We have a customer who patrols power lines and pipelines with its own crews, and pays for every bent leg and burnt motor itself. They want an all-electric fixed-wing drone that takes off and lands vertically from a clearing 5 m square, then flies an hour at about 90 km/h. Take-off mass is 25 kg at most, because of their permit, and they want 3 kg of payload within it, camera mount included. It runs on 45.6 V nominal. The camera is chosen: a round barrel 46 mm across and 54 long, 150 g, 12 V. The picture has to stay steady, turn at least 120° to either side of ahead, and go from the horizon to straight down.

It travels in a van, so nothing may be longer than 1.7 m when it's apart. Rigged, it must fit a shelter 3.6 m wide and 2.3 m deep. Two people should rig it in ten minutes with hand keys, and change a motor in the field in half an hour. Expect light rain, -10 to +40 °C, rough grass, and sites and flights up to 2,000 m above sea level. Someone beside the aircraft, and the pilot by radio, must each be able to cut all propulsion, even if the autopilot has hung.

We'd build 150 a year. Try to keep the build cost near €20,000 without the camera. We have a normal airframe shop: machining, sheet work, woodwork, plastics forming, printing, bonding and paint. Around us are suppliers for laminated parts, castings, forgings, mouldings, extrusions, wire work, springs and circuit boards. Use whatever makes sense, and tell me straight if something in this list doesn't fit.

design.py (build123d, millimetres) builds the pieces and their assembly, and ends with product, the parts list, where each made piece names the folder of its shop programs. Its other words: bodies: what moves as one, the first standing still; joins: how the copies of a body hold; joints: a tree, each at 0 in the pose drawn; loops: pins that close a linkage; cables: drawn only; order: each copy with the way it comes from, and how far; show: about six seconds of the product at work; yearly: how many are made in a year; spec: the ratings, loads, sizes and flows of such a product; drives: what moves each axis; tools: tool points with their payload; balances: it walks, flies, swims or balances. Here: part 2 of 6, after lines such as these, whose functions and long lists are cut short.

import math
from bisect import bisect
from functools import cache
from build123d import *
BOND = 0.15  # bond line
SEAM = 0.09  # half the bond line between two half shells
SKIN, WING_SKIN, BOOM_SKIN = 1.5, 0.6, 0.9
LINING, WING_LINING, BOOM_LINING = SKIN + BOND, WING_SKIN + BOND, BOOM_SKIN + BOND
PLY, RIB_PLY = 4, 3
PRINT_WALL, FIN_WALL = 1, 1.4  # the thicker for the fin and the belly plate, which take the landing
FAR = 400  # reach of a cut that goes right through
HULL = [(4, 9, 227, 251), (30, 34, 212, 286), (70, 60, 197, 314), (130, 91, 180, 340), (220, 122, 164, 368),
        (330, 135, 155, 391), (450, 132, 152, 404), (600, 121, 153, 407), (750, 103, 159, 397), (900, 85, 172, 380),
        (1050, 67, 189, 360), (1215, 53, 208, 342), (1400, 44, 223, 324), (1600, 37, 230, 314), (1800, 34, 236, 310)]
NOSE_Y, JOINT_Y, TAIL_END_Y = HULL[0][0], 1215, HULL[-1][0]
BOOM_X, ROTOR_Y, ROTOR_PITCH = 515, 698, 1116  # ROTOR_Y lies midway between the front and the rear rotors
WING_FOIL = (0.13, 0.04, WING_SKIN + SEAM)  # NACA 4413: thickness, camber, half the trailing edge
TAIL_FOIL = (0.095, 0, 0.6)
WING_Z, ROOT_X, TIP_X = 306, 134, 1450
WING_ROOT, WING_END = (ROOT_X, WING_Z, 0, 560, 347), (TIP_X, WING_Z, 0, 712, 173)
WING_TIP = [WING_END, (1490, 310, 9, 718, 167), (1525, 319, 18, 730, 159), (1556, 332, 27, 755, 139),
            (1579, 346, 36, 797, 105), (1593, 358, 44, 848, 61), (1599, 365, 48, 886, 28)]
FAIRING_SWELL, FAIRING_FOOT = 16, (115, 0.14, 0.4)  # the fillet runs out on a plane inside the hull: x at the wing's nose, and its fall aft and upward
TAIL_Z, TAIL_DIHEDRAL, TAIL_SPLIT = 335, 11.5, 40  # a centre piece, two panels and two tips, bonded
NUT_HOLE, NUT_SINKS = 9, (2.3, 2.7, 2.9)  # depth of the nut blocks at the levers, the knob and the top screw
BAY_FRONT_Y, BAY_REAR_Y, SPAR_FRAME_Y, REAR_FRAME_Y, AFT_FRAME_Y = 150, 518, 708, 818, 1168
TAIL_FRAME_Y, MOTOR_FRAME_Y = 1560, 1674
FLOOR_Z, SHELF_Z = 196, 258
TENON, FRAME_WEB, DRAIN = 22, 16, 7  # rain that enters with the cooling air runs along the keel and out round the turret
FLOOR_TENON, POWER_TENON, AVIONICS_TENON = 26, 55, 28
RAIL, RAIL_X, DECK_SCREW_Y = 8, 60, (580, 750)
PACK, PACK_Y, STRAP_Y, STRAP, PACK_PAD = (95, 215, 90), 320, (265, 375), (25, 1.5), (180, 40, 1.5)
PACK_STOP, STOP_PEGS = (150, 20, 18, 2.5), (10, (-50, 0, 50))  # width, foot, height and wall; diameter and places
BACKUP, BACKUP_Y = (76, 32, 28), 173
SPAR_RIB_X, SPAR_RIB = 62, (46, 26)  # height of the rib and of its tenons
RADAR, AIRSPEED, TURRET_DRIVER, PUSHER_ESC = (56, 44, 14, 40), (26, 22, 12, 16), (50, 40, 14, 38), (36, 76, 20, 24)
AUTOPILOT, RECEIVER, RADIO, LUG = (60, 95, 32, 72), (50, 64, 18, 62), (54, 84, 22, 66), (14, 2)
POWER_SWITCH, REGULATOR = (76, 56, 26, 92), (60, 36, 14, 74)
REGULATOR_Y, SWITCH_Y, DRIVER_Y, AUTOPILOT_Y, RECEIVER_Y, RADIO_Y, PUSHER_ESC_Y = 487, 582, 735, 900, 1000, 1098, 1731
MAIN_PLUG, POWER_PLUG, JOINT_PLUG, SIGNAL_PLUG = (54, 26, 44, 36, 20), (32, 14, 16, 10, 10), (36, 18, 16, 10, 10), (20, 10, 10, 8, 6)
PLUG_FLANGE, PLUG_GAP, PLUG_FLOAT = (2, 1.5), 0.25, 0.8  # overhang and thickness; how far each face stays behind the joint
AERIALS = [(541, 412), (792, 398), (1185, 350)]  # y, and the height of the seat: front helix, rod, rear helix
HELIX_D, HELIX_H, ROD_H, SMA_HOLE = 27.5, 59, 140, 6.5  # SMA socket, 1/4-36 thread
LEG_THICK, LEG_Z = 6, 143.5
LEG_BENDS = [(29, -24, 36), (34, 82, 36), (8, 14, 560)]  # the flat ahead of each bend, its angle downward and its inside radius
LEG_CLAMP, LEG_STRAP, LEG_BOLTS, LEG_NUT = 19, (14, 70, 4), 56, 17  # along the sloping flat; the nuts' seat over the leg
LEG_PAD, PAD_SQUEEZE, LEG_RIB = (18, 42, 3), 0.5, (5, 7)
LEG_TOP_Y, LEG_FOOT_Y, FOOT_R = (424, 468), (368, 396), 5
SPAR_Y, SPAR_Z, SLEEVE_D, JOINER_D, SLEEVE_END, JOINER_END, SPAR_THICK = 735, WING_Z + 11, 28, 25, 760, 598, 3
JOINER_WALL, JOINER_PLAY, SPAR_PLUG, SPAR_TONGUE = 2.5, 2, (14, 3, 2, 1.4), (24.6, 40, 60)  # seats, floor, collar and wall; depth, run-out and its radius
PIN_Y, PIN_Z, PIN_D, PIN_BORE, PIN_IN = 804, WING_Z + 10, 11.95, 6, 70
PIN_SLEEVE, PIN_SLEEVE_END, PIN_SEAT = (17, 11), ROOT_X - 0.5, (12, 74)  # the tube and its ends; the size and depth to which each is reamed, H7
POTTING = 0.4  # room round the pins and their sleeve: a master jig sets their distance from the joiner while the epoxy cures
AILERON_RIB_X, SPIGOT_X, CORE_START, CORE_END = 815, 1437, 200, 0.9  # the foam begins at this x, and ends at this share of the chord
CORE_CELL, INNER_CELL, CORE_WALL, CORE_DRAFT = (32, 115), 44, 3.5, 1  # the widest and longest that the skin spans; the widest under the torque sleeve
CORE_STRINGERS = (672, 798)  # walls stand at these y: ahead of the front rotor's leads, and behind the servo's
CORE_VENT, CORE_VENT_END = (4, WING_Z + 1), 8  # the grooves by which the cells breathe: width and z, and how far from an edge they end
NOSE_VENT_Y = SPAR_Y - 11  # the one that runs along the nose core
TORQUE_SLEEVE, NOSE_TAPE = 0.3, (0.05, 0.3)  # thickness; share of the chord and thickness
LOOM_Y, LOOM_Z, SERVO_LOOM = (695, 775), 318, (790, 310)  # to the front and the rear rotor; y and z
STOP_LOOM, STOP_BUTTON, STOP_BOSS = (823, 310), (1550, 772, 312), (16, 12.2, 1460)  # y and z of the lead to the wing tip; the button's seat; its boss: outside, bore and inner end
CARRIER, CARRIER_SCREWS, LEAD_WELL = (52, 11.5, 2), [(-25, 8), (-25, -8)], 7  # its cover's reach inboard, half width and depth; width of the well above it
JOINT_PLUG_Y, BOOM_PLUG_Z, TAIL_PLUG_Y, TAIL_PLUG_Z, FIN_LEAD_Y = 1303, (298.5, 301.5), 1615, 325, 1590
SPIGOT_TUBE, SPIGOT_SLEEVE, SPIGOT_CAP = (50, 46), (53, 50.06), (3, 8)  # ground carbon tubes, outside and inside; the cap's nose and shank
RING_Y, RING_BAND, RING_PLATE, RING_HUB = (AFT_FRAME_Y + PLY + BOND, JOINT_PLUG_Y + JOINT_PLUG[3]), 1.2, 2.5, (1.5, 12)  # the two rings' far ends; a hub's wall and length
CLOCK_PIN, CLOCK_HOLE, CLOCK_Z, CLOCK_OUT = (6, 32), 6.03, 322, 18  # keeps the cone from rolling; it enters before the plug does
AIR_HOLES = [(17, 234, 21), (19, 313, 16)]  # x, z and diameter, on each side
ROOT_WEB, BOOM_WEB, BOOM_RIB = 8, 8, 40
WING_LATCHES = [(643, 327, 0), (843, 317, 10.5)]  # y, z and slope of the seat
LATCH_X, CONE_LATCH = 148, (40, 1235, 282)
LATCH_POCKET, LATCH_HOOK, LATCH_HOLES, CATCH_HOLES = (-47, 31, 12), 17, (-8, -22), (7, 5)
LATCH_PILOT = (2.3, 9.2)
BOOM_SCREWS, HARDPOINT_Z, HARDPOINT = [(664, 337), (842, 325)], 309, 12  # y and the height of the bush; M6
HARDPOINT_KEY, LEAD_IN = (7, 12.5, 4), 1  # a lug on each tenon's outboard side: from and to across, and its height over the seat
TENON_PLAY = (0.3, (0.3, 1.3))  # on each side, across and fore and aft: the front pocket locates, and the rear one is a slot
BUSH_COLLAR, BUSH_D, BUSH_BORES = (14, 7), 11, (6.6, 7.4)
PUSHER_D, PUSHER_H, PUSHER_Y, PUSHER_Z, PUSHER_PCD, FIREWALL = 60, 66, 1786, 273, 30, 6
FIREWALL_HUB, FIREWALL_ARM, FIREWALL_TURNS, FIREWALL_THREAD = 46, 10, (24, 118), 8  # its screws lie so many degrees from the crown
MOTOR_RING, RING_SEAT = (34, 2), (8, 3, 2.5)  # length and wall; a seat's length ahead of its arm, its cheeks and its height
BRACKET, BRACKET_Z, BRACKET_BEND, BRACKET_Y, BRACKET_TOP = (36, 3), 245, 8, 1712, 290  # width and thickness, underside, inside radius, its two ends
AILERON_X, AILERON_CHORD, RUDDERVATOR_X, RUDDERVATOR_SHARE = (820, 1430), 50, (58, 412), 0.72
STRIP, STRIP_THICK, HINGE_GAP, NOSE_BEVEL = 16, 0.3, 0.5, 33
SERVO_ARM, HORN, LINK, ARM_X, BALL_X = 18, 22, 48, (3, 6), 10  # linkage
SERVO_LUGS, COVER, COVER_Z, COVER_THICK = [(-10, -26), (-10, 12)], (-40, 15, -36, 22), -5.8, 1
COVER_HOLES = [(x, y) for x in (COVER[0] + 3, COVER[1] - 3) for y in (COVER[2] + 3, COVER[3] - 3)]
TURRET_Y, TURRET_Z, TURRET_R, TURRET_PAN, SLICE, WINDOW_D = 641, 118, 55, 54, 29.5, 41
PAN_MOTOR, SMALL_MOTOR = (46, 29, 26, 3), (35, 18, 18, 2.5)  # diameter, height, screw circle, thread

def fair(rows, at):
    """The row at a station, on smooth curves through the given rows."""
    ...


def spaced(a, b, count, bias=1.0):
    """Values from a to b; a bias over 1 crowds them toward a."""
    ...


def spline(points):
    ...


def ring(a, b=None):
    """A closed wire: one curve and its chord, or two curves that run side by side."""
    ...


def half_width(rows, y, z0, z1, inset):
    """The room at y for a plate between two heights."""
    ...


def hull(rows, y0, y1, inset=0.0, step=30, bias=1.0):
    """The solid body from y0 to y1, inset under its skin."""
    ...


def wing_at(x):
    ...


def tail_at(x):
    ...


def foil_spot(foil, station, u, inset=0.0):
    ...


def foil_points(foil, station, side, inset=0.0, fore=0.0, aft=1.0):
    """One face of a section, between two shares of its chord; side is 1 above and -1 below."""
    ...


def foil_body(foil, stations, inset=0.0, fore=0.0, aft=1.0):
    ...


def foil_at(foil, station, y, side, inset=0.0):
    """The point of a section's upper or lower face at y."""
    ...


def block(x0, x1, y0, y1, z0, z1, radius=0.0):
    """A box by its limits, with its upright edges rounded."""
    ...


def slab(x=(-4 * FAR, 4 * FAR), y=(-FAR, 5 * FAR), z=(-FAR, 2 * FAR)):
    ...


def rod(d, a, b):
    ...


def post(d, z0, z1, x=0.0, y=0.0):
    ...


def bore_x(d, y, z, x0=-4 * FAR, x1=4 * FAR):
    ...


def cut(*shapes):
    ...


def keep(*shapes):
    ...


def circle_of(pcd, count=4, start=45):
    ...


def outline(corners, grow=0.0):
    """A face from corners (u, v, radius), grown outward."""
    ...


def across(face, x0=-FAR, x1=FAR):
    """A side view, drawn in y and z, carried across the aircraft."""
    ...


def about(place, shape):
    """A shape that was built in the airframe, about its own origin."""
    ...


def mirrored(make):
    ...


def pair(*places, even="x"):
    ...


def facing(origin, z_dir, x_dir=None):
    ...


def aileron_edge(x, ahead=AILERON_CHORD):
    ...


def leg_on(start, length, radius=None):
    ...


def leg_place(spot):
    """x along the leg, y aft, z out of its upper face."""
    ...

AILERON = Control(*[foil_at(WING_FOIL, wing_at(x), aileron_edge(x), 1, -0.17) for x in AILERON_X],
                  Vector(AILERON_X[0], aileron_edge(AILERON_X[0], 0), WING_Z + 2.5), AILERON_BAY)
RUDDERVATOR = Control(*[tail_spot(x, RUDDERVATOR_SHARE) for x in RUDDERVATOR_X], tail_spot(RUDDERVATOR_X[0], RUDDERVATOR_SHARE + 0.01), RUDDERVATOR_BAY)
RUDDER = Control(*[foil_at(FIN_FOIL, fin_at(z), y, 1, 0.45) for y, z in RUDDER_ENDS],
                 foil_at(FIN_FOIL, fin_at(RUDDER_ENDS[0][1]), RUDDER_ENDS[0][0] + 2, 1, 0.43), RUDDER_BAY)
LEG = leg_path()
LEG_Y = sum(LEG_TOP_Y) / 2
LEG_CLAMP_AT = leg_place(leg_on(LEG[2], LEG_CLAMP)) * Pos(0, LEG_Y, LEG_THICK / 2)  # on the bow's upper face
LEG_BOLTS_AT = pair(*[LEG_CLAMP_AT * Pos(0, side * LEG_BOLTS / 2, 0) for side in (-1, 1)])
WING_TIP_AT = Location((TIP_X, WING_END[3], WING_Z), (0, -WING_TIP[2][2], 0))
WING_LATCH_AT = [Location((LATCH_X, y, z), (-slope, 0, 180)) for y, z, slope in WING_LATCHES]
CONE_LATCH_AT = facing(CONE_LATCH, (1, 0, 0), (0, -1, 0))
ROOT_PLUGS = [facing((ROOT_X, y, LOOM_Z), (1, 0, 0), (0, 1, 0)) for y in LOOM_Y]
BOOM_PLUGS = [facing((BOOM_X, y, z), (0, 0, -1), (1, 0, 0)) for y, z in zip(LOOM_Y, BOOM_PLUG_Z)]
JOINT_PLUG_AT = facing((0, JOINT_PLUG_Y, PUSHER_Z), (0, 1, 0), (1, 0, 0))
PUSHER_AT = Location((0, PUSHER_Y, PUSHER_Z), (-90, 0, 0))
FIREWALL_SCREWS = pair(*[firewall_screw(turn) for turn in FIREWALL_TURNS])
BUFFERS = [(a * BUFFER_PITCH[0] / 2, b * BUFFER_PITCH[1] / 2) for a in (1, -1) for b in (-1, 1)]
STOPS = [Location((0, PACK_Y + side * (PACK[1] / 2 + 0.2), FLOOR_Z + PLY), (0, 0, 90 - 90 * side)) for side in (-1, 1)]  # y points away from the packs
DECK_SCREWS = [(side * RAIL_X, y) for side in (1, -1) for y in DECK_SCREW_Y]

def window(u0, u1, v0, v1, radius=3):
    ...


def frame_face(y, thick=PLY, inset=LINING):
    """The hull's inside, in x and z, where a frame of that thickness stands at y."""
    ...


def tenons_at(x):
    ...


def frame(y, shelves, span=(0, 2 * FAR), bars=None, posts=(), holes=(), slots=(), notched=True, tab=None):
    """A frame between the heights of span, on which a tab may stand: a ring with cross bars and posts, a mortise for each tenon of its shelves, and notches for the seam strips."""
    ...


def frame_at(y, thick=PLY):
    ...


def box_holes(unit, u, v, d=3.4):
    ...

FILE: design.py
def make_spar_rib():
    """Two carry the wing's lift from the joiner sleeve and the pin sleeve into both spar frames; drawn in y and z."""
    with BuildPart() as part:
        with BuildSketch():
            with Locations(((SPAR_FRAME_Y + PLY + REAR_FRAME_Y) / 2, SPAR_Z)):
                Rectangle(REAR_FRAME_Y - SPAR_FRAME_Y - PLY - 0.2, SPAR_RIB[0])
                Rectangle(REAR_FRAME_Y - SPAR_FRAME_Y + PLY, SPAR_RIB[1])
            for y, z, d in ((SPAR_Y, SPAR_Z, SLEEVE_D + 0.3), (LOOM_Y[1] - 3, LOOM_Z - 2, 24), (PIN_Y, PIN_Z, PIN_SLEEVE[0] + POTTING)):
                with Locations((y, z)):
                    Circle(d / 2, mode=Mode.SUBTRACT)
        extrude(amount=PLY / 2, both=True)
    return part.part


def make_aft_frame():
    return frame(AFT_FRAME_Y, [(SHELF_Z, AVIONICS_TENON)], bars=[(SHELF_Z - 8, SHELF_Z + 10)])


def make_tail_frame():
    return frame(TAIL_FRAME_Y, [], holes=[(0, PUSHER_Z, 48)], notched=False)


def make_motor_frame():
    return frame(MOTOR_FRAME_Y, [], holes=[(0, PUSHER_Z, 46)], notched=False)


def shelf(front, rear, z, spread, holes=(), slots=()):
    """A shelf between two frames, out to the skin, with two tenons at each end."""
    edge = [(half_width(HULL, y, z, z + PLY, LINING), y) for y in spaced(front + PLY + 0.1, rear - 0.1, 12)]
    with BuildPart() as part:
        with BuildSketch():
            add(Face(ring(*[spline([Vector(side * x, y) for x, y in edge]) for side in (-1, 1)])))
            with Locations(*[(x, y) for x in tenons_at(spread) for y in (front + PLY, rear)]):
                Rectangle(TENON, 2 * PLY)
            for x, y, d in holes:
                with Locations((x, y)):
                    Circle(d / 2, mode=Mode.SUBTRACT)
            for x, y, w, length in slots:
                with Locations((x, y)):
                    RectangleRounded(w, length, min(w / 4, 8), mode=Mode.SUBTRACT)
        extrude(amount=PLY / 2, both=True, dir=(0, 0, 1))
    return part.part


REGULATOR_HOLES, SWITCH_HOLES = box_holes(REGULATOR, 0, REGULATOR_Y, NUT_HOLE), box_holes(POWER_SWITCH, 0, SWITCH_Y, NUT_HOLE)


def make_battery_floor():
    slots = [(side * (half + 2), y, 4, STRAP[0] + 1) for side in (-1, 1) for half, y in (*[(PACK[0], y) for y in STRAP_Y], (BACKUP[0] / 2, BACKUP_Y))]
    slots += [slot for side in (-1, 1) for slot in ((side * 48, PACK_Y, 76, 66), (side * 44, PACK_Y - 92, 68, 26), (side * 74, REGULATOR_Y - 2, 36, 44))]
    pegs = [(x, (stop * Pos(0, PACK_STOP[1] / 2)).position.Y, STOP_PEGS[0] + 0.2) for stop in STOPS for x in STOP_PEGS[1]]
    return shelf(BAY_FRONT_Y, BAY_REAR_Y, FLOOR_Z, FLOOR_TENON, [*pegs, *REGULATOR_HOLES], slots)


def make_battery_stop():
    """One at each end of the packs, pegged and bonded to the floor."""
    width, foot, height, wall = PACK_STOP
    with BuildPart() as part:
        add(across(outline([(0, 0.1, 0), (foot, 0.1, 0), (foot, wall, 0), (wall, height, 0), (1.5, height, 0), (0, height - 4, 0)]), -width / 2, width / 2))
        ribs = spaced(wall / 2 - width / 2, width / 2 - wall / 2, 5)
        cut(*[block(a + wall / 2, b - wall / 2, wall, foot, wall, height) for a, b in zip(ribs, ribs[1:])])
        add([post(STOP_PEGS[0], 0.2 - PLY, 1, x, foot / 2) for x in STOP_PEGS[1]])
        chamfer(part.edges().group_by(Axis.Z)[0], 0.5)
    return part.part


RAIL_ENDS = (BAY_REAR_Y, REAR_FRAME_Y + PLY)


def make_deck_rail():
    with BuildPart() as part:
        add(block(-RAIL / 2, RAIL / 2, *RAIL_ENDS, -RAIL / 2, RAIL / 2))
        cut(*[post(4, -RAIL, RAIL, 0, y) for y in DECK_SCREW_Y])  # M4
    return part.part


def make_turret_deck():
    """Comes out through the belly with the turret and its driver."""
    holes = [(0, TURRET_Y, PAN_MOTOR[0] + 14), *[(x, TURRET_Y + y, 4.5) for x, y in BUFFERS], *[(x, y, 4.5) for x, y in DECK_SCREWS]]
    with BuildPart() as part:
        with BuildSketch():
            add(window(-RAIL_X - 9, RAIL_X + 9, DECK_SCREW_Y[0] - 10, DECK_SCREW_Y[1] + 10, 9))
            for x, y, d in holes + box_holes(TURRET_DRIVER, 0, DRIVER_Y):
                with Locations((x, y)):
                    Circle(d / 2, mode=Mode.SUBTRACT)
        extrude(amount=PLY / 2, both=True, dir=(0, 0, 1))
    return part.part


def make_power_shelf():
    """The power switch hangs under it, and the main leads come down through its window."""
    return shelf(BAY_REAR_Y, SPAR_FRAME_Y, SHELF_Z, POWER_TENON, SWITCH_HOLES, [(0, SWITCH_Y + 75, 120, 70), (0, SWITCH_Y - 10, 56, 56), *[(side * 83, 590, 30, 100) for side in (-1, 1)]])


AVIONICS_HOLES = [hole for size, y in ((AUTOPILOT, AUTOPILOT_Y), (RECEIVER, RECEIVER_Y), (RADIO, RADIO_Y)) for hole in box_holes(size, 0, y, NUT_HOLE)]


def make_avionics_shelf():
    """Air reaches each unit's base through a window."""
    windows = [(0, y, size[0] - 14, size[1] - 10) for size, y in ((AUTOPILOT, AUTOPILOT_Y), (RECEIVER, RECEIVER_Y), (RADIO, RADIO_Y))]
    windows += [(side * x, y, w, length) for side in (-1, 1) for x, y, w, length in ((54, 861, 36, 52), (50, 950, 32, 70), (44, 1048, 24, 64))]
    return shelf(REAR_FRAME_Y, AFT_FRAME_Y, SHELF_Z, AVIONICS_TENON, [*AVIONICS_HOLES, (0, 1153, 12)], windows)


FIREWALL_AT = frame_at(PUSHER_Y - FIREWALL, FIREWALL)
FIREWALL_HOLES = [FIREWALL_AT.inverse() * screw for screw in FIREWALL_SCREWS]
FIREWALL_INSET = LINING + MOTOR_RING[1] + 0.1


def make_motor_ring():
    """Bonded into the cone's end. The firewall's arms lie in its seats, which take the pusher's thrust and torque."""
    (length, wall), (ahead, cheeks, high), half = MOTOR_RING, RING_SEAT, FIREWALL_ARM / 2 + 0.1
    seat = block(-FIREWALL / 2 - ahead, FIREWALL, -half - cheeks, half + cheeks, -LINING - wall - high, 1) - block(-FIREWALL / 2, FIREWALL, -half, half, -20, 1)
    with BuildPart() as part:
        add(hull(HULL, PUSHER_Y - length, PUSHER_Y, LINING))
        cut(hull(HULL, PUSHER_Y - length - 1, PUSHER_Y + 1, LINING + wall).cut(*[screw * seat for screw in FIREWALL_SCREWS]))
        cut(*[screw * post(3.2, -10, 1) for screw in FIREWALL_SCREWS])
    return part.part


def make_firewall():
    """Passes the cone's open end with motor and controller; cooling air and the motor's leads go between its arms."""
    with BuildPart() as part:
        add(post(FIREWALL_HUB, -FIREWALL / 2, FIREWALL / 2, 0, PUSHER_Z))
        add([hole * block(-FIREWALL / 2, FIREWALL / 2, -FIREWALL_ARM / 2, FIREWALL_ARM / 2, -24, 0) for hole in FIREWALL_HOLES])
        keep(Solid.extrude(frame_face(PUSHER_Y, 0, FIREWALL_INSET), (0, 0, FAR)).translate((0, 0, -FIREWALL)))
        cut(post(12, -FIREWALL, FIREWALL, 0, PUSHER_Z), *[post(4.5, -FIREWALL, FIREWALL, x, PUSHER_Z + y) for x, y in circle_of(PUSHER_PCD)])
        cut(*[hole * post(d, -FIREWALL_INSET - depth, 0) for hole in FIREWALL_HOLES for d, depth in ((3, FIREWALL_THREAD), (2.5, FIREWALL_THREAD + 1.5))])  # M3
    return part.part


def make_controller_bracket():
    """Carries the pusher's controller ahead of the firewall, and takes its heat."""
    (width, thick), face = BRACKET, PUSHER_Y - FIREWALL
    outside = [(BRACKET_Y, BRACKET_Z, 0), (face, BRACKET_Z, BRACKET_BEND + thick), (face, BRACKET_TOP, 0)]
    inside = [(face - thick, BRACKET_TOP, 0), (face - thick, BRACKET_Z + thick, BRACKET_BEND), (BRACKET_Y, BRACKET_Z + thick, 0)]
    with BuildPart() as part:
        add(across(outline(outside + inside), -width / 2, width / 2))
        cut(*[PUSHER_AT * post(4.5, -20, 0, x, y) for x, y in circle_of(PUSHER_PCD)])
        cut(*[post(d, 0, BRACKET_Z + thick, x, y) for x, y, d in box_holes(PUSHER_ESC, 0, PUSHER_ESC_Y)])
    return part.part


# ---------------------------------------------------------------- tail joint
def plug_room(size, reach):
    """The pocket of a socket (reach under 0) or of a plug, with the step on which its flange stops."""
    w, d, ahead = size[0] / 2 + 0.1, size[1] / 2 + 0.1, -math.copysign(6, reach)
    step = math.copysign(PLUG_GAP + PLUG_FLANGE[1] + BOND, reach)
    return block(-w, w, -d, d, *sorted((reach, ahead))).fuse(block(-w, w, -d - PLUG_FLANGE[0], d + PLUG_FLANGE[0], *sorted((step, ahead))))


def latch_room():
    return block(LATCH_POCKET[0], LATCH_POCKET[1], -LATCH_POCKET[2], LATCH_POCKET[2], 0, 40, 3)


def latch_pilots():
    return [post(LATCH_PILOT[0], -LATCH_PILOT[1], 1, x, 0) for x in LATCH_HOLES]


def catch_pilots():
    return [post(LATCH_PILOT[0], -LATCH_PILOT[1], 1, LATCH_HOOK + CATCH_HOLES[0], side * CATCH_HOLES[1]) for side in (-1, 1)]


def on_joint_axis(d, y0, y1, x=0.0, z=PUSHER_Z):
    return rod(d, (x, y0, z), (x, y1, z))


def joint_ring(y0, y1, plates, tube, bosses, pilots):
    """A band under the skin, and two bulkheads whose hubs hold a tube; with the latches' pockets, holes for the cooling air, and a drain."""
    latches, (wall, length) = pair(CONE_LATCH_AT, even="y"), RING_HUB
    walls = [slab(y=(y, y + RING_PLATE)) for y in plates]
    hubs = [on_joint_axis(tube + 2 * wall, *ends) for ends in ((y0, plates[0] + length), (plates[1] + RING_PLATE - length, y1))]
    pocket = block(LATCH_POCKET[0] - 1.5, LATCH_POCKET[1] + 1.5, -LATCH_POCKET[2] - 1.5, LATCH_POCKET[2] + 1.5, -2, 40)
    seats = [pocket, *[post(7.5, -LATCH_PILOT[1] - 1.5, 0, pilot.center().X, pilot.center().Y) for pilot in pilots]]
    keel = [(0, y, fair(HULL, y)[1] + LINING) for y in (y0 - 2, y1 + 2)]
    with BuildPart() as part:
        add(hull(HULL, y0, y1, LINING))
        cut(hull(HULL, y0 - 1, y1 + 1, LINING + RING_BAND).cut(*walls, *hubs, *bosses, *[place * seat for place in latches for seat in seats]))
        cut(*[on_joint_axis(d, y - 1, y + RING_PLATE + 1, side * x, z) for x, z, d in AIR_HOLES for side in (-1, 1) for y in plates], rod(DRAIN, *keel))
        cut(*[place * room for place in latches for room in (latch_room(), *pilots)])
    return part.part


def make_front_joint_ring():
    """Holds the carbon spigot, which carries the tail's loads."""
    y0, y1, (d, length), bore = RING_Y[0], JOINT_Y - SEAM, CLOCK_PIN, SPIGOT_TUBE[0] + 2 * BOND
    pin_end = JOINT_Y + CLOCK_OUT - length
    with BuildPart() as part:
        add(joint_ring(y0, y1, (y0, y1 - RING_PLATE), bore, [on_joint_axis(d + 6, pin_end - 2, y1, z=CLOCK_Z)], catch_pilots()))
        cut(on_joint_axis(bore, y0 + 1, JOINT_Y), on_joint_axis(SPIGOT_TUBE[1], y0 - 1, JOINT_Y))  # the spigot stops on a shoulder
        cut(on_joint_axis(d + 0.4, pin_end, JOINT_Y, z=CLOCK_Z))  # the pin is potted with the cone in place
        cut(post(SMA_HOLE + 2, CLOCK_Z, FAR, 0, AERIALS[2][0]), on_joint_axis(10, y0 - 1, y0 + RING_PLATE + 1, z=CLOCK_Z))  # the rear aerial and its lead
    return part.part


def make_spigot_cap():
    """Leads the spigot into its sleeve, and carries the socket."""
    (nose, shank), (outer, inner) = SPIGOT_CAP, SPIGOT_TUBE
    with BuildPart() as part:
        add(post(outer - 0.6, -nose, -PLUG_GAP))
        chamfer(part.edges().sort_by(Axis.Z)[-1], 2)
        add(post(inner - 2 * BOND, -nose - shank, -nose))
        cut(plug_room(JOINT_PLUG, -20))
    return part.part

def make_rear_joint_ring():
    """Holds the spigot's sleeve and the plug."""
    y0, y1, d, bore = JOINT_Y + SEAM, RING_Y[1], CLOCK_PIN[0], SPIGOT_SLEEVE[0] + 2 * BOND
    with BuildPart() as part:
        add(joint_ring(y0, y1, (y0, JOINT_PLUG_Y - RING_PLATE), bore, [on_joint_axis(d + 6, y0, JOINT_Y + CLOCK_OUT - 2, z=CLOCK_Z)], latch_pilots()))
        cut(on_joint_axis(bore, JOINT_Y, JOINT_PLUG_Y), JOINT_PLUG_AT * plug_room(JOINT_PLUG, 20))
        cut(on_joint_axis(CLOCK_HOLE, JOINT_Y, JOINT_Y + CLOCK_OUT, z=CLOCK_Z), Solid.make_cone(d / 2 + LEAD_IN, d / 2, LEAD_IN, Plane((0, y0, CLOCK_Z), z_dir=(0, 1, 0))))
    return part.part


# ---------------------------------------------------------------- legs
def leg_edges(s):
    share = max(0.0, (s - LEG[4][0]) / (LEG[-1][0] - LEG[4][0]))
    return [top + (foot - top) * share for top, foot in zip(LEG_TOP_Y, LEG_FOOT_Y)]


def make_leg_bow():
    """Both legs in one piece, without a hole. It rocks on two pads, so that its middle springs too."""
    section = lambda spot: leg_place(spot) * Face(Wire.make_polygon([(0, leg_edges(spot[0])[i], z * LEG_THICK / 2) for i, z in ((0, -1), (1, -1), (1, 1), (0, 1))]))
    with BuildPart() as part:
        for k, (flat, angle, radius) in enumerate(LEG_BENDS[:2]):
            centre = leg_place(LEG[2 * k + 1]) * Pos(0, 0, -math.copysign(radius + LEG_THICK / 2, angle))
            extrude(section(LEG[2 * k]), flat, dir=Plane(leg_place(LEG[2 * k])).x_dir)
            revolve(section(LEG[2 * k + 1]), Axis(centre.position, (0, math.copysign(1, angle), 0)), abs(angle))
        loft([section(LEG[4]), section(LEG[5])])
        loft([section(leg_on(LEG[5], s, LEG_BENDS[2][2] + LEG_THICK / 2)) for s in spaced(0, LEG[6][0] - LEG[5][0], 6)])
        loft([section(LEG[6]), section(LEG[7])])
        mirror(about=Plane.YZ)
    return part.part


def make_leg_strap():
    """Draws the bow against its pad."""
    with BuildPart() as part:
        with BuildSketch():
            SlotOverall(LEG_STRAP[1], LEG_STRAP[0], rotation=90)
            with Locations((0, LEG_BOLTS / 2), (0, -LEG_BOLTS / 2)):
                Circle(2.75, mode=Mode.SUBTRACT)
        extrude(amount=LEG_STRAP[2] / 2, both=True)
    return part.part


def make_foot():
    y0, y1 = LEG_FOOT_Y[0], leg_edges(LEG[-1][0] - 10)[1]
    with BuildPart() as part:
        add(block(-10, 0, y0 - 2.5, y1 + 2.5, -FOOT_R, FOOT_R))
        add(rod(2 * FOOT_R, (0, y0 - 2.5, 0), (0, y1 + 2.5, 0)))
        fillet([edge for end in part.faces().filter_by(Plane.XZ) for edge in end.edges() if edge.center().X > -9], 3.5)  # toe and heel ride over rough ground
        cut(block(-10, 0.1, y0 - 0.3, y1 + 0.3, -LEG_THICK / 2 - BOND, LEG_THICK / 2 + BOND))
    return part.part


def make_belly_plate():
    """Seats the bow's pads; its four lugs hold the bow fore and aft, and the straps stop on them."""
    half, length, seat, bow = 92, LEG_STRAP[1] + 6, LEG_PAD[2] - PAD_SQUEEZE, (LEG_TOP_Y[1] - LEG_TOP_Y[0]) / 2 + 0.2
    x, ribs = LEG_CLAMP_AT.position.X, (LEG_Y - LEG_BOLTS / 2, LEG_Y + LEG_BOLTS / 2)
    clamp = block(-10, 10, -length / 2 + 2, length / 2 - 2, -LEG_THICK, 12, 4) - block(-11, 11, -bow, bow, -LEG_THICK, seat)
    with BuildPart() as part:
        add(hull(HULL, LEG_Y - 60, LEG_Y + 60, -BOND - FIN_WALL))
        keep(block(-half, half, LEG_Y - length / 2, LEG_Y + length / 2, 0, FLOOR_Z, 11))
        add([hull(HULL, LEG_Y - 60, LEG_Y + 60, -BOND - LEG_RIB[1]) & block(-x, x, y - LEG_RIB[0] / 2, y + LEG_RIB[0] / 2, 0, FLOOR_Z) for y in ribs])
        add([place * clamp for place in pair(LEG_CLAMP_AT)])
        cut(hull(HULL, LEG_Y - 60, LEG_Y + 60, -BOND))
        cut(*[bolt * post(5.5, -10, 20) for bolt in LEG_BOLTS_AT])
    return part.part


def make_leg_beam():
    """Carries the bow's pads and bolts from the belly up to the battery floor."""
    reach, x = LEG_BOLTS / 2 + 7, LEG_CLAMP_AT.position.X
    webs = [slab(y=(LEG_Y + side * LEG_BOLTS / 2 - 2, LEG_Y + side * LEG_BOLTS / 2 + 2)) for side in (-1, 1)] + [slab(x=(at - 2, at + 2)) for at in tenons_at(x)]
    with BuildPart() as part:
        add(hull(HULL, LEG_Y - reach, LEG_Y + reach, LINING))
        keep(slab(x=(-x - 28, x + 28), z=(0, FLOOR_Z - 0.1)))
        cut(hull(HULL, LEG_Y - 50, LEG_Y + 50, LINING + 2).cut(*webs, *[bolt * post(13.6, 0, LEG_NUT + 5) for bolt in LEG_BOLTS_AT]))
        cut(rod(2 * (FLOOR_Z - 10 - 156), (0, LEG_Y - 50, 156), (0, LEG_Y + 50, 156)), block(-42, 42, LEG_Y - reach + 9, LEG_Y + reach - 9, 0, FLOOR_Z))
        for bolt in LEG_BOLTS_AT:
            cut(bolt * post(5.5, 0, LEG_NUT), bolt * Pos(0, 0, LEG_NUT) * Solid.extrude(Face(Wire.make_polygon(circle_of(9.5, 6, 0))), (0, 0, 40)))
    return part.part


# ================================================================ wing
SKIN_X = (ROOT_X + 0.2, TIP_X - 0.2)


def wing_body(x0, x1, inset=0.0, fore=0.0, aft=1.0):
    return foil_body(WING_FOIL, [wing_at(x0), wing_at(x1)], inset, fore, aft)


def wrapped(x0, x1):
    """What lies inside the torque sleeve."""
    return wing_body(x0, x1, WING_LINING + TORQUE_SLEEVE + 0.05, aft=CORE_END)


def tenon_room(k, grow=0.0):
    """In plan, the pocket for a boom's front (0) or rear (1) tenon with its lug: x from and to, y from and to."""
    side, length, y = TENON_PLAY[0] + grow, HARDPOINT / 2 + TENON_PLAY[1][k] + grow, BOOM_SCREWS[k][0]
    return BOOM_X - HARDPOINT / 2 - side, BOOM_X + HARDPOINT_KEY[1] + side, y - length, y + length


def carrier_room(grow=0.0):
    """In plan, about its socket: x from and to, y from and to."""
    return -CARRIER[0] - grow, POWER_PLUG[0] / 2 + 1.5 + grow, -CARRIER[1] - grow, CARRIER[1] + grow


def skin_line(x, side, inset):
    points = foil_points(WING_FOIL, wing_at(x), side, inset)
    return spline([Vector(x, points[0].Y, WING_Z + side * SEAM), *points[1:-1], Vector(x, aileron_edge(x, 0), points[-1].Z)])


def skin_cuts(side):
    """What is routed out of the upper (1) or lower (-1) skin, in plan."""
    x0, x1, ahead = AILERON_X[0] - 2, AILERON_X[1] + 2, AILERON_CHORD + (HINGE_GAP if side > 0 else 2)
    faces = [outline([(x0, aileron_edge(x0, ahead), 1.6), (x1, aileron_edge(x1, ahead), 1.6), (x1, 930, 0), (x0, 930, 0)])]
    if side > 0:
        faces += [window(ROOT_X - 10, LATCH_X - LATCH_POCKET[0], y - LATCH_POCKET[2] + slope / 10, y + LATCH_POCKET[2] + slope / 10) for y, _, slope in WING_LATCHES]
        return faces + [Pos(BOOM_X, y) * Face(Wire.make_circle(BUSH_COLLAR[0] / 2 + 0.3)) for y, _ in BOOM_SCREWS]
    corners = [(AILERON.servo * Pos(COVER[i] + a, COVER[j] + b, COVER_Z)).position for i, a, j, b in ((0, -0.6, 2, -0.6), (1, 0.6, 2, -0.6), (1, 0.6, 3, 0.6), (0, -0.6, 3, 0.6))]
    faces += [outline([(p.X, p.Y, 3) for p in corners])]
    return faces + [window(*tenon_room(k, LEAD_IN + 0.2), 1.6) for k in (0, 1)] + [Pos(BOOM_X, y) * window(*carrier_room(0.6), 1.6) for y in LOOM_Y]


@cache
def wing_skin(side):
    with BuildPart() as part:
        loft([Face(ring(skin_line(x, side, 0), skin_line(x, side, WING_SKIN))) for x in spaced(*SKIN_X, 12)])
        for face in skin_cuts(side):
            extrude(face, FAR, dir=(0, 0, 1), mode=Mode.SUBTRACT)
    return part.part


def make_left_upper_skin():
    return wing_skin(1)


def make_left_lower_skin():
    return wing_skin(-1)


def make_right_upper_skin():
    return mirrored(make_left_upper_skin)


def make_right_lower_skin():
    return mirrored(make_left_lower_skin)


def root_bosses(reach):
    """What stands round the latches, tubes and connectors on either side of the root joint."""
    bosses = [place * block(LATCH_POCKET[0] - 3, LATCH_POCKET[1] + 3, -LATCH_POCKET[2] - 2, LATCH_POCKET[2] + 2, -LATCH_PILOT[1] - 1.3, 40) for place in WING_LATCH_AT]
    bosses += [bore_x(SLEEVE_D + 6, SPAR_Y, SPAR_Z, ROOT_X - reach, ROOT_X + reach), bore_x(PIN_SLEEVE[0] + 5, PIN_Y, PIN_Z, ROOT_X - reach, ROOT_X + reach)]
    return bosses + [place * block(-18.5, 18.5, -10.5, 10.5, -POWER_PLUG[2], POWER_PLUG[3]) for place in ROOT_PLUGS]


def fairing_wire(share, wall=0.0):
    """A section of the root fillet, or of the room in it, a share of the way from the wing's root into the hull."""
    x, z, slope, lead, chord = WING_ROOT
    swell, (nose, aft, upward) = FAIRING_SWELL * share**4 * (0.45 if wall else 1), FAIRING_FOOT
    foot = lambda p: nose - aft * (p.Y - lead + 10) - upward * (p.Z - z)
    sides = [foil_points(WING_FOIL, (x, z, slope, lead, chord + 1.2 * swell), side, wall - swell, *((0.02, 0.92) if wall else ())) for side in (1, -1)]
    return ring(*[spline([Vector((1 - share) * (x - 0.1) + share * foot(p), p.Y, p.Z) for p in points]) for points in sides])


@cache
def make_left_root_fairing():
    with BuildPart() as part:
        loft([Face(fairing_wire(share)) for share in spaced(0, 1, 12)])
        cut(hull(HULL, 510, 970, -BOND))
        room = Solid.make_loft([fairing_wire(share, PRINT_WALL + 0.2) for share in spaced(0, 1, 8)]).translate((-2, 0, 0))
        cut(room.cut(*root_bosses(90)))
        cut(bore_x(SLEEVE_D + 0.3, SPAR_Y, SPAR_Z), bore_x(PIN_SLEEVE[0] + POTTING, PIN_Y, PIN_Z), *[place * plug_room(POWER_PLUG, -20) for place in ROOT_PLUGS])
        cut(*[place * room for place in WING_LATCH_AT for room in (latch_room(), *catch_pilots())])
    return part.part


def make_right_root_fairing():
    return mirrored(make_left_root_fairing)


@cache
def make_left_root_rib():
    with BuildPart() as part:
        add(wrapped(ROOT_X + 0.1, CORE_START))
        keep(slab(x=(ROOT_X, ROOT_X + ROOT_WEB)), *root_bosses(26))
        cut(bore_x(SLEEVE_D + 0.3, SPAR_Y, SPAR_Z), bore_x(PIN_D + POTTING, PIN_Y, PIN_Z), *[place * plug_room(POWER_PLUG, 30) for place in ROOT_PLUGS])
        cut(*[place * room for place in WING_LATCH_AT for room in (latch_room(), *latch_pilots())])
    return part.part


def make_right_root_rib():
    return mirrored(make_left_root_rib)


BOOM_RIB_X = BOOM_X - CARRIER[0] - 3  # its inboard end


@cache
def make_left_boom_rib():
    """Carries the boom's bushes, tenons and sockets. A pocket has room for a lug on its outboard side only, so the other boom stands off by 15.."""
    (reach, half, deep), high, outer = CARRIER, POWER_PLUG[2] + 1, BOOM_X + BOOM_RIB / 2
    housing = [block(*carrier_room(2.5), -deep - 2, 9), block(-reach - 1.5, 0, -LEAD_WELL / 2 - 1.2, LEAD_WELL / 2 + 1.2, -high - 1.2, 9),
               block(-BOOM_RIB / 2, BOOM_RIB / 2, -half - 1.5, half + 1.5, -FAR, 9), *[post(7, -12, 9, x, y) for x, y in CARRIER_SCREWS]]
    rooms = [block(*carrier_room(0.25), -deep, 9), plug_body(POWER_PLUG, -high, 9, 1.75, PLUG_FLANGE[0] + 1.5),
             block(1.5 - reach, 0, -LEAD_WELL / 2, LEAD_WELL / 2, -high, 9), block(-FAR, 0, -LEAD_WELL / 2, LEAD_WELL / 2, -high, -deep - 2),  # the leads' well, and their way in
             *[post(2.3, -10.5, 9, x, y) for x, y in CARRIER_SCREWS]]
    with BuildPart() as part:
        add(wrapped(BOOM_RIB_X, outer))
        keep(slab(x=(BOOM_X - BOOM_WEB / 2, BOOM_X + BOOM_WEB / 2)), bore_x(SLEEVE_D + 8, SPAR_Y, SPAR_Z, BOOM_X - BOOM_RIB / 2),
             bore_x(PIN_D + 6, PIN_Y, PIN_Z, BOOM_X - 12, BOOM_X + 12), *[block(*tenon_room(k, 3.5), 0, FAR, 4) for k in (0, 1)],
             block(BOOM_X - 9, BOOM_X + 9, BOOM_SCREWS[0][0], SPAR_Y, 0, FAR), *[place * shape for place in BOOM_PLUGS for shape in housing])
        cut(bore_x(SLEEVE_D + 0.3, SPAR_Y, SPAR_Z), bore_x(PIN_D + POTTING, PIN_Y, PIN_Z), bore_x(6, *SERVO_LOOM), bore_x(4, *STOP_LOOM))
        for place in BOOM_PLUGS:
            cut(*[place * room for room in rooms])
        for k, (y, top) in enumerate(BOOM_SCREWS):
            x0, x1, y0, y1 = tenon_room(k)
            mouth = foil_at(WING_FOIL, wing_at(BOOM_X), y, -1, WING_LINING + TORQUE_SLEEVE).Z
            cut(block(x0, x1, y0, y1, 0, HARDPOINT_Z), block(BOOM_X + HARDPOINT_KEY[0] - TENON_PLAY[0], x1, y0, y1, 0, HARDPOINT_Z + HARDPOINT_KEY[2] + 0.5))
            cut(Solid.make_loft([Pos(0, 0, mouth + rise) * window(*tenon_room(k, grow), 0).outer_wire() for rise, grow in ((-2, 2 * LEAD_IN), (2, 0))]))
            cut(post(BUSH_D + 0.2, 0, FAR, BOOM_X, y), post(BUSH_COLLAR[0] + 0.4, top - BUSH_COLLAR[1], FAR, BOOM_X, y))
    return part.part


def make_socket_carrier():
    """A boom socket is wired in it outside the wing."""
    with BuildPart() as part:
        add([block(*carrier_room(), -CARRIER[2], -PLUG_GAP, 1.6), plug_body(POWER_PLUG, -POWER_PLUG[2], -PLUG_GAP, 1.5, PLUG_FLANGE[0] + 1.25)])
        chamfer(part.faces().sort_by(Axis.Z)[0].edges(), 0.6)
        cut(plug_room(POWER_PLUG, -20), block(-FAR, 0, -LEAD_WELL / 2, LEAD_WELL / 2, -FAR, -CARRIER[2] - 2))
        cut(block(-BOOM_RIB, BOOM_RIB, -FAR, FAR, -FAR, -CARRIER[2] - 2) - plug_body(POWER_PLUG, -FAR, 0, 2, 1.3))
        cut(*[post(3.2, -CARRIER[2], 0, x, y) for x, y in CARRIER_SCREWS])
    return part.part


def make_right_boom_rib():
    return mirrored(make_left_boom_rib)


def bush(k):
    length = BOOM_SCREWS[k][1] - HARDPOINT_Z
    with BuildPart() as part:
        add(post(BUSH_COLLAR[0], -BUSH_COLLAR[1], 0))
        add(post(BUSH_D, -length, 0))
        chamfer([part.edges().sort_by(Axis.Z)[i] for i in (0, -1)], 0.5)
        cut(post(BUSH_BORES[k], -length, 0))
    return part.part


def make_front_boom_bush():
    return bush(0)


def make_rear_boom_bush():
    return bush(1)


def make_aileron_rib():
    """Closes the wing beside the aileron; drawn in y and z."""
    station = wing_at(AILERON_RIB_X + RIB_PLY / 2)
    fore = 1 - WEB_AHEAD / station[4]
    with BuildPart() as part:
        with BuildSketch():
            add(Face(ring(*[spline([Vector(p.Y, p.Z) for p in foil_points(WING_FOIL, station, side, WING_LINING, fore, 0.94)]) for side in (-1, 1)])))
        extrude(amount=RIB_PLY / 2, both=True, dir=(0, 0, 1))
    return part.part


# ---------------------------------------------------------------- cores of rigid foam, whose grid of walls carries the skins
WEB_AHEAD = AILERON_CHORD + 2 + RIB_PLY  # the rear web's front face, from the trailing edge
INNER_CORE_X, OUTER_CORE_X = (CORE_START + BOND, BOOM_RIB_X - BOND), (BOOM_X + BOOM_RIB / 2 + BOND, SPIGOT_X - BOND)
TUBE_STOP = SLEEVE_END + SPAR_PLUG[2] + 1


def groove(d, y, z, x0, x1):
    """Open to the underside, so that the core drops over what lies in it."""
    return bore_x(d, y, z, x0, x1).fuse(block(x0, x1, y - d / 2, y + d / 2, WING_Z - 15, z))


def edge_at(edge, x):
    """An edge in plan is a y, or a function of x."""
    return edge(x) if callable(edge) else edge


def cell_rows(x0, x1):
    stations = spaced(x0, x1, math.ceil((x1 - x0) / (CORE_CELL[1] + CORE_WALL)) + 1)
    return list(zip(stations, stations[1:]))


def cross_vents(x0, x1, fore, aft):
    """One joins the cells of each row, so that no air is shut in under the skins."""
    (d, z), middles = CORE_VENT, [(a + b) / 2 for a, b in cell_rows(x0, x1)]
    return [Rot(0, 0, 90) * groove(d, -x, z, edge_at(fore, x) + CORE_VENT_END, edge_at(aft, x) - CORE_VENT_END) for x in middles]


def span_vent(y, x0, x1):
    """Joins the rows."""
    d, z = CORE_VENT
    return groove(d, y, z, x0 - CORE_VENT_END, x1 - CORE_VENT_END)


def inner_grooves(x0, x1):
    ways = [(SLEEVE_D + 0.3, SPAR_Y, SPAR_Z), (PIN_D + POTTING, PIN_Y, PIN_Z), (6, SERVO_LOOM[0], SERVO_LOOM[1] + 1), (4, *STOP_LOOM), *[(11, y, LOOM_Z + 2) for y in LOOM_Y]]
    return [*[groove(*way, x0, x1) for way in ways], *cross_vents(*INNER_CELLS_X, CELL_FORE, CELL_AFT)]


def tube_groove(x0):
    return groove(SLEEVE_D + 0.3, SPAR_Y, SPAR_Z, x0, TUBE_STOP)


def nose_grooves(x0, _):
    """The nose breathes under the spar tube, into the rear core."""
    vents = [vent for a, b, fore, _ in NOSE_SPANS for vent in cross_vents(a, b, fore, SPAR_Y)]
    return [tube_groove(x0), span_vent(NOSE_VENT_Y, TUBE_STOP, NOSE_SPANS[-1][1]), *vents]


def rear_grooves(x0, _):
    """The rear core breathes by the servo's bay and its lead's groove."""
    lead = groove(6, SERVO_LOOM[0], SERVO_LOOM[1] + 1, x0, AILERON.servo.position.X + COVER[0])
    vents = [vent for a, b, _, aft in rear_spans() for vent in cross_vents(a, b, SPAR_Y, aft)]
    return [tube_groove(x0), lead, groove(4, *STOP_LOOM, x0, TIP_X), span_vent(SERVO_LOOM[0], *rear_spans()[-1][:2]), *vents]


def along_spar(side):
    """The edge, in plan, of the core ahead of (-1) or behind (1) the spar tube and the outer spar."""
    (x0, x1), lip, web = OUTER_CORE_X, SPAR_Y + side * 8, SPAR_Y + side * (SPAR_THICK / 2 + BOND)
    return [(x0 - 1, lip, 0), (TUBE_STOP, lip, 0), (TUBE_STOP, web, 0), (x1 + 1, web, 0)]


def upright(corners):
    return Solid.extrude(outline(corners), (0, 0, FAR))


def cells(x0, x1, fore, aft, width=CORE_CELL[0]):
    """Open cells between two stations and two edges; they widen up and down from the chord plane."""
    rooms = []
    for a, b in cell_rows(x0, x1):
        lanes = math.ceil(max(edge_at(aft, x) - edge_at(fore, x) for x in (a, b)) / (width + CORE_WALL))
        corner = lambda x, k: (x, edge_at(fore, x) + (edge_at(aft, x) - edge_at(fore, x)) * k / lanes, 3 + CORE_WALL / 2)
        for k in range(lanes):
            face = Pos(0, 0, WING_Z) * outline([corner(a, k), corner(b, k), corner(b, k + 1), corner(a, k + 1)], -CORE_WALL / 2 - 0.5)
            rooms += [extrude(face, reach, dir=(0, 0, side), taper=-CORE_DRAFT, mode=Mode.PRIVATE) for side, reach in ((1, 40), (-1, 15))]
    return rooms


def chord_line(share):
    return lambda x: wing_at(x)[3] + share * wing_at(x)[4]


BESIDE_TUBE, BESIDE_PIN, BESIDE_SPAR = (size / 2 + BOND + CORE_WALL / 2 for size in (SLEEVE_D, PIN_D, SPAR_THICK))
INNER_CELLS_X = (INNER_CORE_X[0] + CORE_WALL / 2, INNER_CORE_X[1] - CORE_WALL / 2)
CELL_FORE, CELL_AFT = chord_line(0.04), chord_line(CORE_END - 0.015)
NOSE_SPANS = [(OUTER_CORE_X[0] + CORE_WALL / 2, TUBE_STOP + CORE_WALL / 2, CELL_FORE, SPAR_Y - BESIDE_TUBE),
              (TUBE_STOP + CORE_WALL / 2, TIP_X - 80, CELL_FORE, SPAR_Y - BESIDE_SPAR)]
REAR_CORE_STEP = AILERON_RIB_X - RIB_PLY / 2 - BOND
SERVO_BAY = [(AILERON.servo * Pos(COVER[i] + a, COVER[j] + b, COVER_Z)).position for i, a, j, b in ((0, -5, 2, -5), (1, 5, 2, -5), (1, 5, 3, 5), (0, -5, 3, 5))]


def rear_spans():
    half, step, before_web = CORE_WALL / 2, REAR_CORE_STEP, lambda x: aileron_edge(x, WEB_AHEAD + BOND + CORE_WALL / 2)
    return [(OUTER_CORE_X[0] + half, TUBE_STOP + half, SPAR_Y + BESIDE_TUBE, CELL_AFT), (TUBE_STOP + half, step - half, SPAR_Y + BESIDE_SPAR, CELL_AFT),
            (step - half, min(p.X for p in SERVO_BAY) - half, SPAR_Y + BESIDE_SPAR, before_web),
            (max(p.X for p in SERVO_BAY) + half, OUTER_CORE_X[1] - half, SPAR_Y + BESIDE_SPAR, before_web)]


@cache
def make_left_inner_core():
    lanes = [(CELL_FORE, CORE_STRINGERS[0]), (CORE_STRINGERS[0], SPAR_Y - BESIDE_TUBE), (SPAR_Y + BESIDE_TUBE, PIN_Y - BESIDE_PIN), (PIN_Y + BESIDE_PIN, CELL_AFT)]
    with BuildPart() as part:
        add(wrapped(*INNER_CORE_X))
        cut(*inner_grooves(0, BOOM_X))
        cut(*[cell for lane in lanes for cell in cells(*INNER_CELLS_X, *lane, INNER_CELL)])
    return part.part


@cache
def make_left_nose_core():
    def side_line(x, side):
        taped = lambda u: min(max((0.4 - u) / 0.12, 0), 1) * (NOSE_TAPE[1] + 0.05)
        return spline([foil_spot(WING_FOIL, wing_at(x), side * u, WING_LINING + taped(u)) for u in spaced(0, 0.7, 15, 1.3)])

    with BuildPart() as part:
        loft([Face(ring(side_line(x, 1), side_line(x, -1))) for x in OUTER_CORE_X])
        keep(upright([*along_spar(-1), (TIP_X, WING_ROOT[3], 0), (BOOM_X, WING_ROOT[3], 0)]))
        cut(*nose_grooves(BOOM_X, TIP_X))
        cut(*[cell for span in NOSE_SPANS for cell in cells(*span)])
    return part.part


@cache
def make_left_rear_core():
    web = [(x, aileron_edge(x, WEB_AHEAD + BOND), 0) for x in (TIP_X, REAR_CORE_STEP)]
    with BuildPart() as part:
        add(wing_body(*OUTER_CORE_X, WING_LINING, aft=CORE_END))
        keep(upright([*along_spar(1), *web, (REAR_CORE_STEP, aileron_edge(0, 0), 0), (BOOM_X, aileron_edge(0, 0), 0)]))
        cut(*rear_grooves(BOOM_X, TIP_X), upright([(p.X, p.Y, 5) for p in SERVO_BAY]))
        cut(*[cell for x0, x1, fore, aft in rear_spans() for lane in ((fore, CORE_STRINGERS[1]), (CORE_STRINGERS[1], aft)) for cell in cells(x0, x1, *lane)])
    return part.part


def make_right_inner_core():
    return mirrored(make_left_inner_core)


def make_right_nose_core():
    return mirrored(make_left_nose_core)


def make_right_rear_core():
    return mirrored(make_left_rear_core)


@cache
def make_left_torque_sleeve():
    """Braid at 45 degrees, drawn over root rib, inner core and boom rib and wetted with epoxy: it carries the rotors' pitching moment to the root."""
    ends = (ROOT_X + 0.2, BOOM_X + BOOM_RIB / 2)
    with BuildPart() as part:
        add(wing_body(*ends, WING_LINING, aft=CORE_END + 0.0015))
        cut(wing_body(ends[0] - 1, ends[1] + 1, WING_LINING + TORQUE_SLEEVE, aft=CORE_END + 0.0003))
        for side in (1, -1):
            cut(*[Solid.extrude(Pos(0, 0, WING_Z + 4) * face, (0, 0, side * 50)) for face in skin_cuts(side) if face.center().X < ends[1]])
    return part.part


def make_right_torque_sleeve():
    return mirrored(make_left_torque_sleeve)


@cache
def make_left_nose_tape():
    """Laps the skins' seam at the leading edge, outboard of the torque sleeve."""
    share, thick = NOSE_TAPE
    line = lambda x, inset: spline([foil_spot(WING_FOIL, wing_at(x), u, WING_LINING + inset) for u in spaced(-math.sqrt(share), math.sqrt(share), 13)])
    with BuildPart() as part:
        loft([Face(ring(line(x, 0), line(x, thick))) for x in OUTER_CORE_X])
    return part.part


def make_right_nose_tape():
    return mirrored(make_left_nose_tape)


# ---------------------------------------------------------------- spars
def chamfered_tube(outer, inner, z0, z1):
    with BuildPart() as part:
        add(post(outer, z0, z1))
        chamfer(part.edges().filter_by(GeomType.CIRCLE), min((outer - inner) / 4, 1.25))
        cut(post(inner, z0, z1))
    return part.part


def make_pin_sleeve():
    """Each rear pin bears all round in a reamed seat."""
    (outer, inner), (seat, depth), end = PIN_SLEEVE, PIN_SEAT, PIN_SLEEVE_END
    with BuildPart() as part:
        with BuildSketch(Plane.XZ):
            Polygon((inner / 2, 0), (outer / 2, 0), (outer / 2, end), (seat / 2 + 0.5, end), (seat / 2, end - 0.5), (seat / 2, end - depth), (inner / 2, end - depth), align=None)
        revolve(axis=Axis.Z)
        mirror(about=Plane.XY)
    return part.part


def spar_edge(x, side):
    """The height of the inside of a skin at the main spar."""
    heights = [foil_at(WING_FOIL, wing_at(x), SPAR_Y + a * SPAR_THICK / 2, side, WING_LINING).Z for a in (-1, 1)]
    return min(heights) if side > 0 else max(heights)


def make_outer_spar():
    depth, run_out, radius = SPAR_TONGUE
    stations = spaced(TUBE_STOP + run_out, SPIGOT_X - 1, 8)
    edge = lambda side: [(JOINER_END + JOINER_PLAY + SPAR_PLUG[1] + 0.2, SPAR_Z + side * depth / 2, 2), (TUBE_STOP + 5, SPAR_Z + side * depth / 2, radius),
                         *[(x, spar_edge(x, side), 0) for x in stations]]
    with BuildPart() as part:
        with BuildSketch():
            add(outline([*edge(-1), *reversed(edge(1))]))
            for x in range(900, 1420, 40):
                with Locations((x, (spar_edge(x, 1) + spar_edge(x, -1)) / 2)):
                    SlotOverall(28, round(0.45 * (spar_edge(x, 1) - spar_edge(x, -1))), mode=Mode.SUBTRACT)
        extrude(amount=SPAR_THICK / 2, both=True)
    return part.part


def make_spar_plug():
    """Seats the outer spar's tongue in the spar tube. Its collar stops on the tube's end, and its floor stops the joiner."""
    (seat, floor, collar, wall), length = SPAR_PLUG, SLEEVE_END - JOINER_END - JOINER_PLAY
    with BuildPart() as part:
        add(post(JOINER_D - 0.1, -length, 0))
        chamfer(part.edges().sort_by(Axis.Z)[0], 1)
        add(post(SLEEVE_D, 0, collar))
        cut(post(JOINER_D - 0.1 - 2 * wall, seat - length, -seat))
        cut(block(-20, 20, -SPAR_THICK / 2 - 0.1, SPAR_THICK / 2 + 0.1, floor - length, collar))
    return part.part


WEB_X = (AILERON_RIB_X + RIB_PLY / 2 + 0.1, SPIGOT_X - 1)
WEB_SWEEP = math.degrees(math.atan(aileron_edge(1) - aileron_edge(0)))
WEB_AT = Location((0, aileron_edge(0, AILERON_CHORD + 2 + RIB_PLY / 2), 0), (0, 0, WEB_SWEEP)) * Rot(90, 0, 0)


def make_rear_web():
    edge = lambda x, side: (x, foil_at(WING_FOIL, wing_at(x), aileron_edge(x, AILERON_CHORD + 2), side, WING_LINING).Z)
    stations = spaced(WEB_X[0] + 0.15, WEB_X[1], 5)
    with BuildPart() as part:
        with BuildSketch():
            Polygon(*[edge(x, -1) for x in stations], *[edge(x, 1) for x in reversed(stations)], align=None)
        extrude(amount=RIB_PLY / 2, both=True)
    return part.part


@cache
def make_left_wing_tip():
    """The stop button's boss runs out level under the rising tip, so that the button is pressed inboard."""
    (x, y, z), (outer, bore, end) = STOP_BUTTON, STOP_BOSS
    with BuildPart() as part:
        add(foil_body(WING_FOIL, WING_TIP))
        add(bore_x(outer, y, z, end, x))
        add(wing_body(SPIGOT_X, TIP_X, WING_LINING, aft=0.9))
        cut(foil_body(WING_FOIL, [wing_at(TIP_X + 3), *WING_TIP[1:-1]], PRINT_WALL + 0.1, 0.09, 0.88))
        cut(wing_body(SPIGOT_X - 1, TIP_X + 6, WING_LINING + 1.4, 0.04, 0.8))
        cut(bore_x(bore, y, z, end + 5, x + 1))
    return about(WING_TIP_AT, part.part)


def make_right_wing_tip():
    return mirrored(make_left_wing_tip)


# ---------------------------------------------------------------- control surfaces
AILERON_SECTION = [(HINGE_GAP, 0), (HINGE_GAP, -1), (9, -13.6), (51.5, -2.4), (51.5, 0)]


def make_aileron():
    with BuildPart() as part:
        with BuildSketch(Plane.YZ):
            Polygon(*AILERON_SECTION, align=None)
        extrude(amount=AILERON.half, both=True)
    return part.part


def hinge_strip(control):
    with BuildPart() as part:
        with BuildSketch():
            Rectangle(2 * round(control.half - 2), STRIP)
        extrude(amount=STRIP_THICK / 2, both=True)
    return part.part


def make_aileron_hinge():
    return hinge_strip(AILERON)


def make_ruddervator_hinge():
    return hinge_strip(RUDDERVATOR)

def make_rudder_hinge():
    return hinge_strip(RUDDER)


def horn(control, x0, x1):
    """The horn's plate between x0 and x1, about the hinge."""
    y, z = HORN * math.sin(math.radians(control.tilt)), -HORN * math.cos(math.radians(control.tilt))
    with BuildPart() as part:
        with BuildSketch(Plane.YZ.offset(x0)):
            Polygon((15, -2), (12, z + 6), (y - 1, z + 3.2), (y + 2.4, z - 2.4), (30, -2), align=None)
            with Locations((y, z)):
                Circle(3.6)
                Circle(1.1, mode=Mode.SUBTRACT)
        extrude(amount=x1 - x0)
    return part.part


def make_aileron_horn():
    (y0, z0), (y1, z1) = AILERON_SECTION[2:4]
    underside = facing((0, y0, z0), (0, z0 - z1, y1 - y0), (1, 0, 0))
    with BuildPart() as part:
        add(horn(AILERON, -1.5, 1.5))
        add(underside * block(-9, 9, 1, 27, -1.6, 0, 3))
        cut(underside * block(-20, 20, -4, 60, -0.1, 20))
    return part.part


def servo_room():
    """The servo's pocket, open toward its cover, and the pilot holes round it."""
    room = block(-34, 9, -30, 16, -20, 5.3, 2).cut(*[post(7, 0.75, 6, x, y) for x, y in SERVO_LUGS])
    return [room, *[post(1.7, 0, 6.3, x, y) for x, y in SERVO_LUGS], *[post(1.7, -8, 1, x, y) for x, y in COVER_HOLES]]


def cover_room():
    return block(COVER[0] - 0.3, COVER[1] + 0.3, COVER[2] - 0.3, COVER[3] + 0.3, -20, COVER_Z, 3)


def servo_block():
    return block(COVER[0] - 2, COVER[1] + 2, COVER[2] - 2, COVER[3] + 2, -30, 30)


SERVO_LEAD = (-32, -7, 0)  # where the lead leaves the case


def servo_lead_way():
    return rod(6, SERVO_LEAD, Vector(SERVO_LEAD) + Vector(-14, 0, 0))


@cache
def make_left_servo_frame():
    with BuildPart() as part:
        add(block(COVER[0] - 4, COVER[1] + 4, COVER[2] - 4, COVER[3] + 4, COVER_Z, COVER_Z + 1.5, 5))
        add(block(*COVER, COVER_Z, 2.5, 3))
        add(block(-35.5, 10.5, -31.5, 17.5, COVER_Z, 7.2, 3))
        cut(*servo_room(), servo_lead_way())
    return part.part


def make_right_servo_frame():
    return mirrored(make_left_servo_frame)


def make_servo_cover():
    with BuildPart() as part:
        with BuildSketch():
            add(window(*COVER))
            with Locations(*COVER_HOLES):
                Circle(1.2, mode=Mode.SUBTRACT)
            with Locations((sum(ARM_X) / 2, 0)):
                SlotOverall(23, 5, rotation=90, mode=Mode.SUBTRACT)
        extrude(amount=COVER_THICK / 2, both=True)
    return part.part


def hinge_cuts(control):
    """What a fixed surface loses to its control surface, and to the hinge strip."""
    return [control.hinge * block(-control.half - 0.8, control.half + 0.8, -HINGE_GAP, 120, -40, 40),
            control.hinge * block(-control.half - 0.8, control.half + 0.8, -STRIP / 2 - 0.3, 0, 0, 5)]


def control_surface(control, body, cell):
    """A hollow surface with its horn, about the middle of its hinge."""
    nose = HINGE_GAP + 30 * math.tan(math.radians(NOSE_BEVEL))
    section = [(HINGE_GAP, 0), (HINGE_GAP, -1), (nose, -31), (120, -31), (120, 5), (STRIP / 2 + 0.3, 5), (STRIP / 2 + 0.3, 0)]
    with BuildPart() as part:
        add(control.hinge.inverse() * (body - cell))
        keep(across(outline([(y, z, 0) for y, z in section]), -control.half, control.half))
        add(horn(control, control.along + ARM_X[0], control.along + ARM_X[1]))
    return part.part


# ================================================================ tail
CELL, FIN_CELL, TAIL_WEB = (0.03, 0.66), 0.06, (0.32, 0.33)  # the hollow share of a printed tail surface's chord, where it begins in the fin, and the panels' web


def tail_centre_at(x):
    """Over the centre piece the two panels run into each other."""
    _, z, slope, lead, chord = tail_at((x * x / TAIL_SPLIT + TAIL_SPLIT) / 2)
    return x, z, slope * x / TAIL_SPLIT, lead, chord


@cache
def tail_centre_body(inset=0.0):
    end = TAIL_SPLIT - (6 if inset else SEAM)
    return foil_body(TAIL_FOIL, [tail_centre_at(x) for x in spaced(-end, end, 11)], inset, *(CELL if inset else ()))


def tail_body(x0, x1, inset=0.0, fore=0.0, aft=1.0):
    return foil_body(TAIL_FOIL, [tail_at(x0), tail_at(x1)], inset, fore, aft)
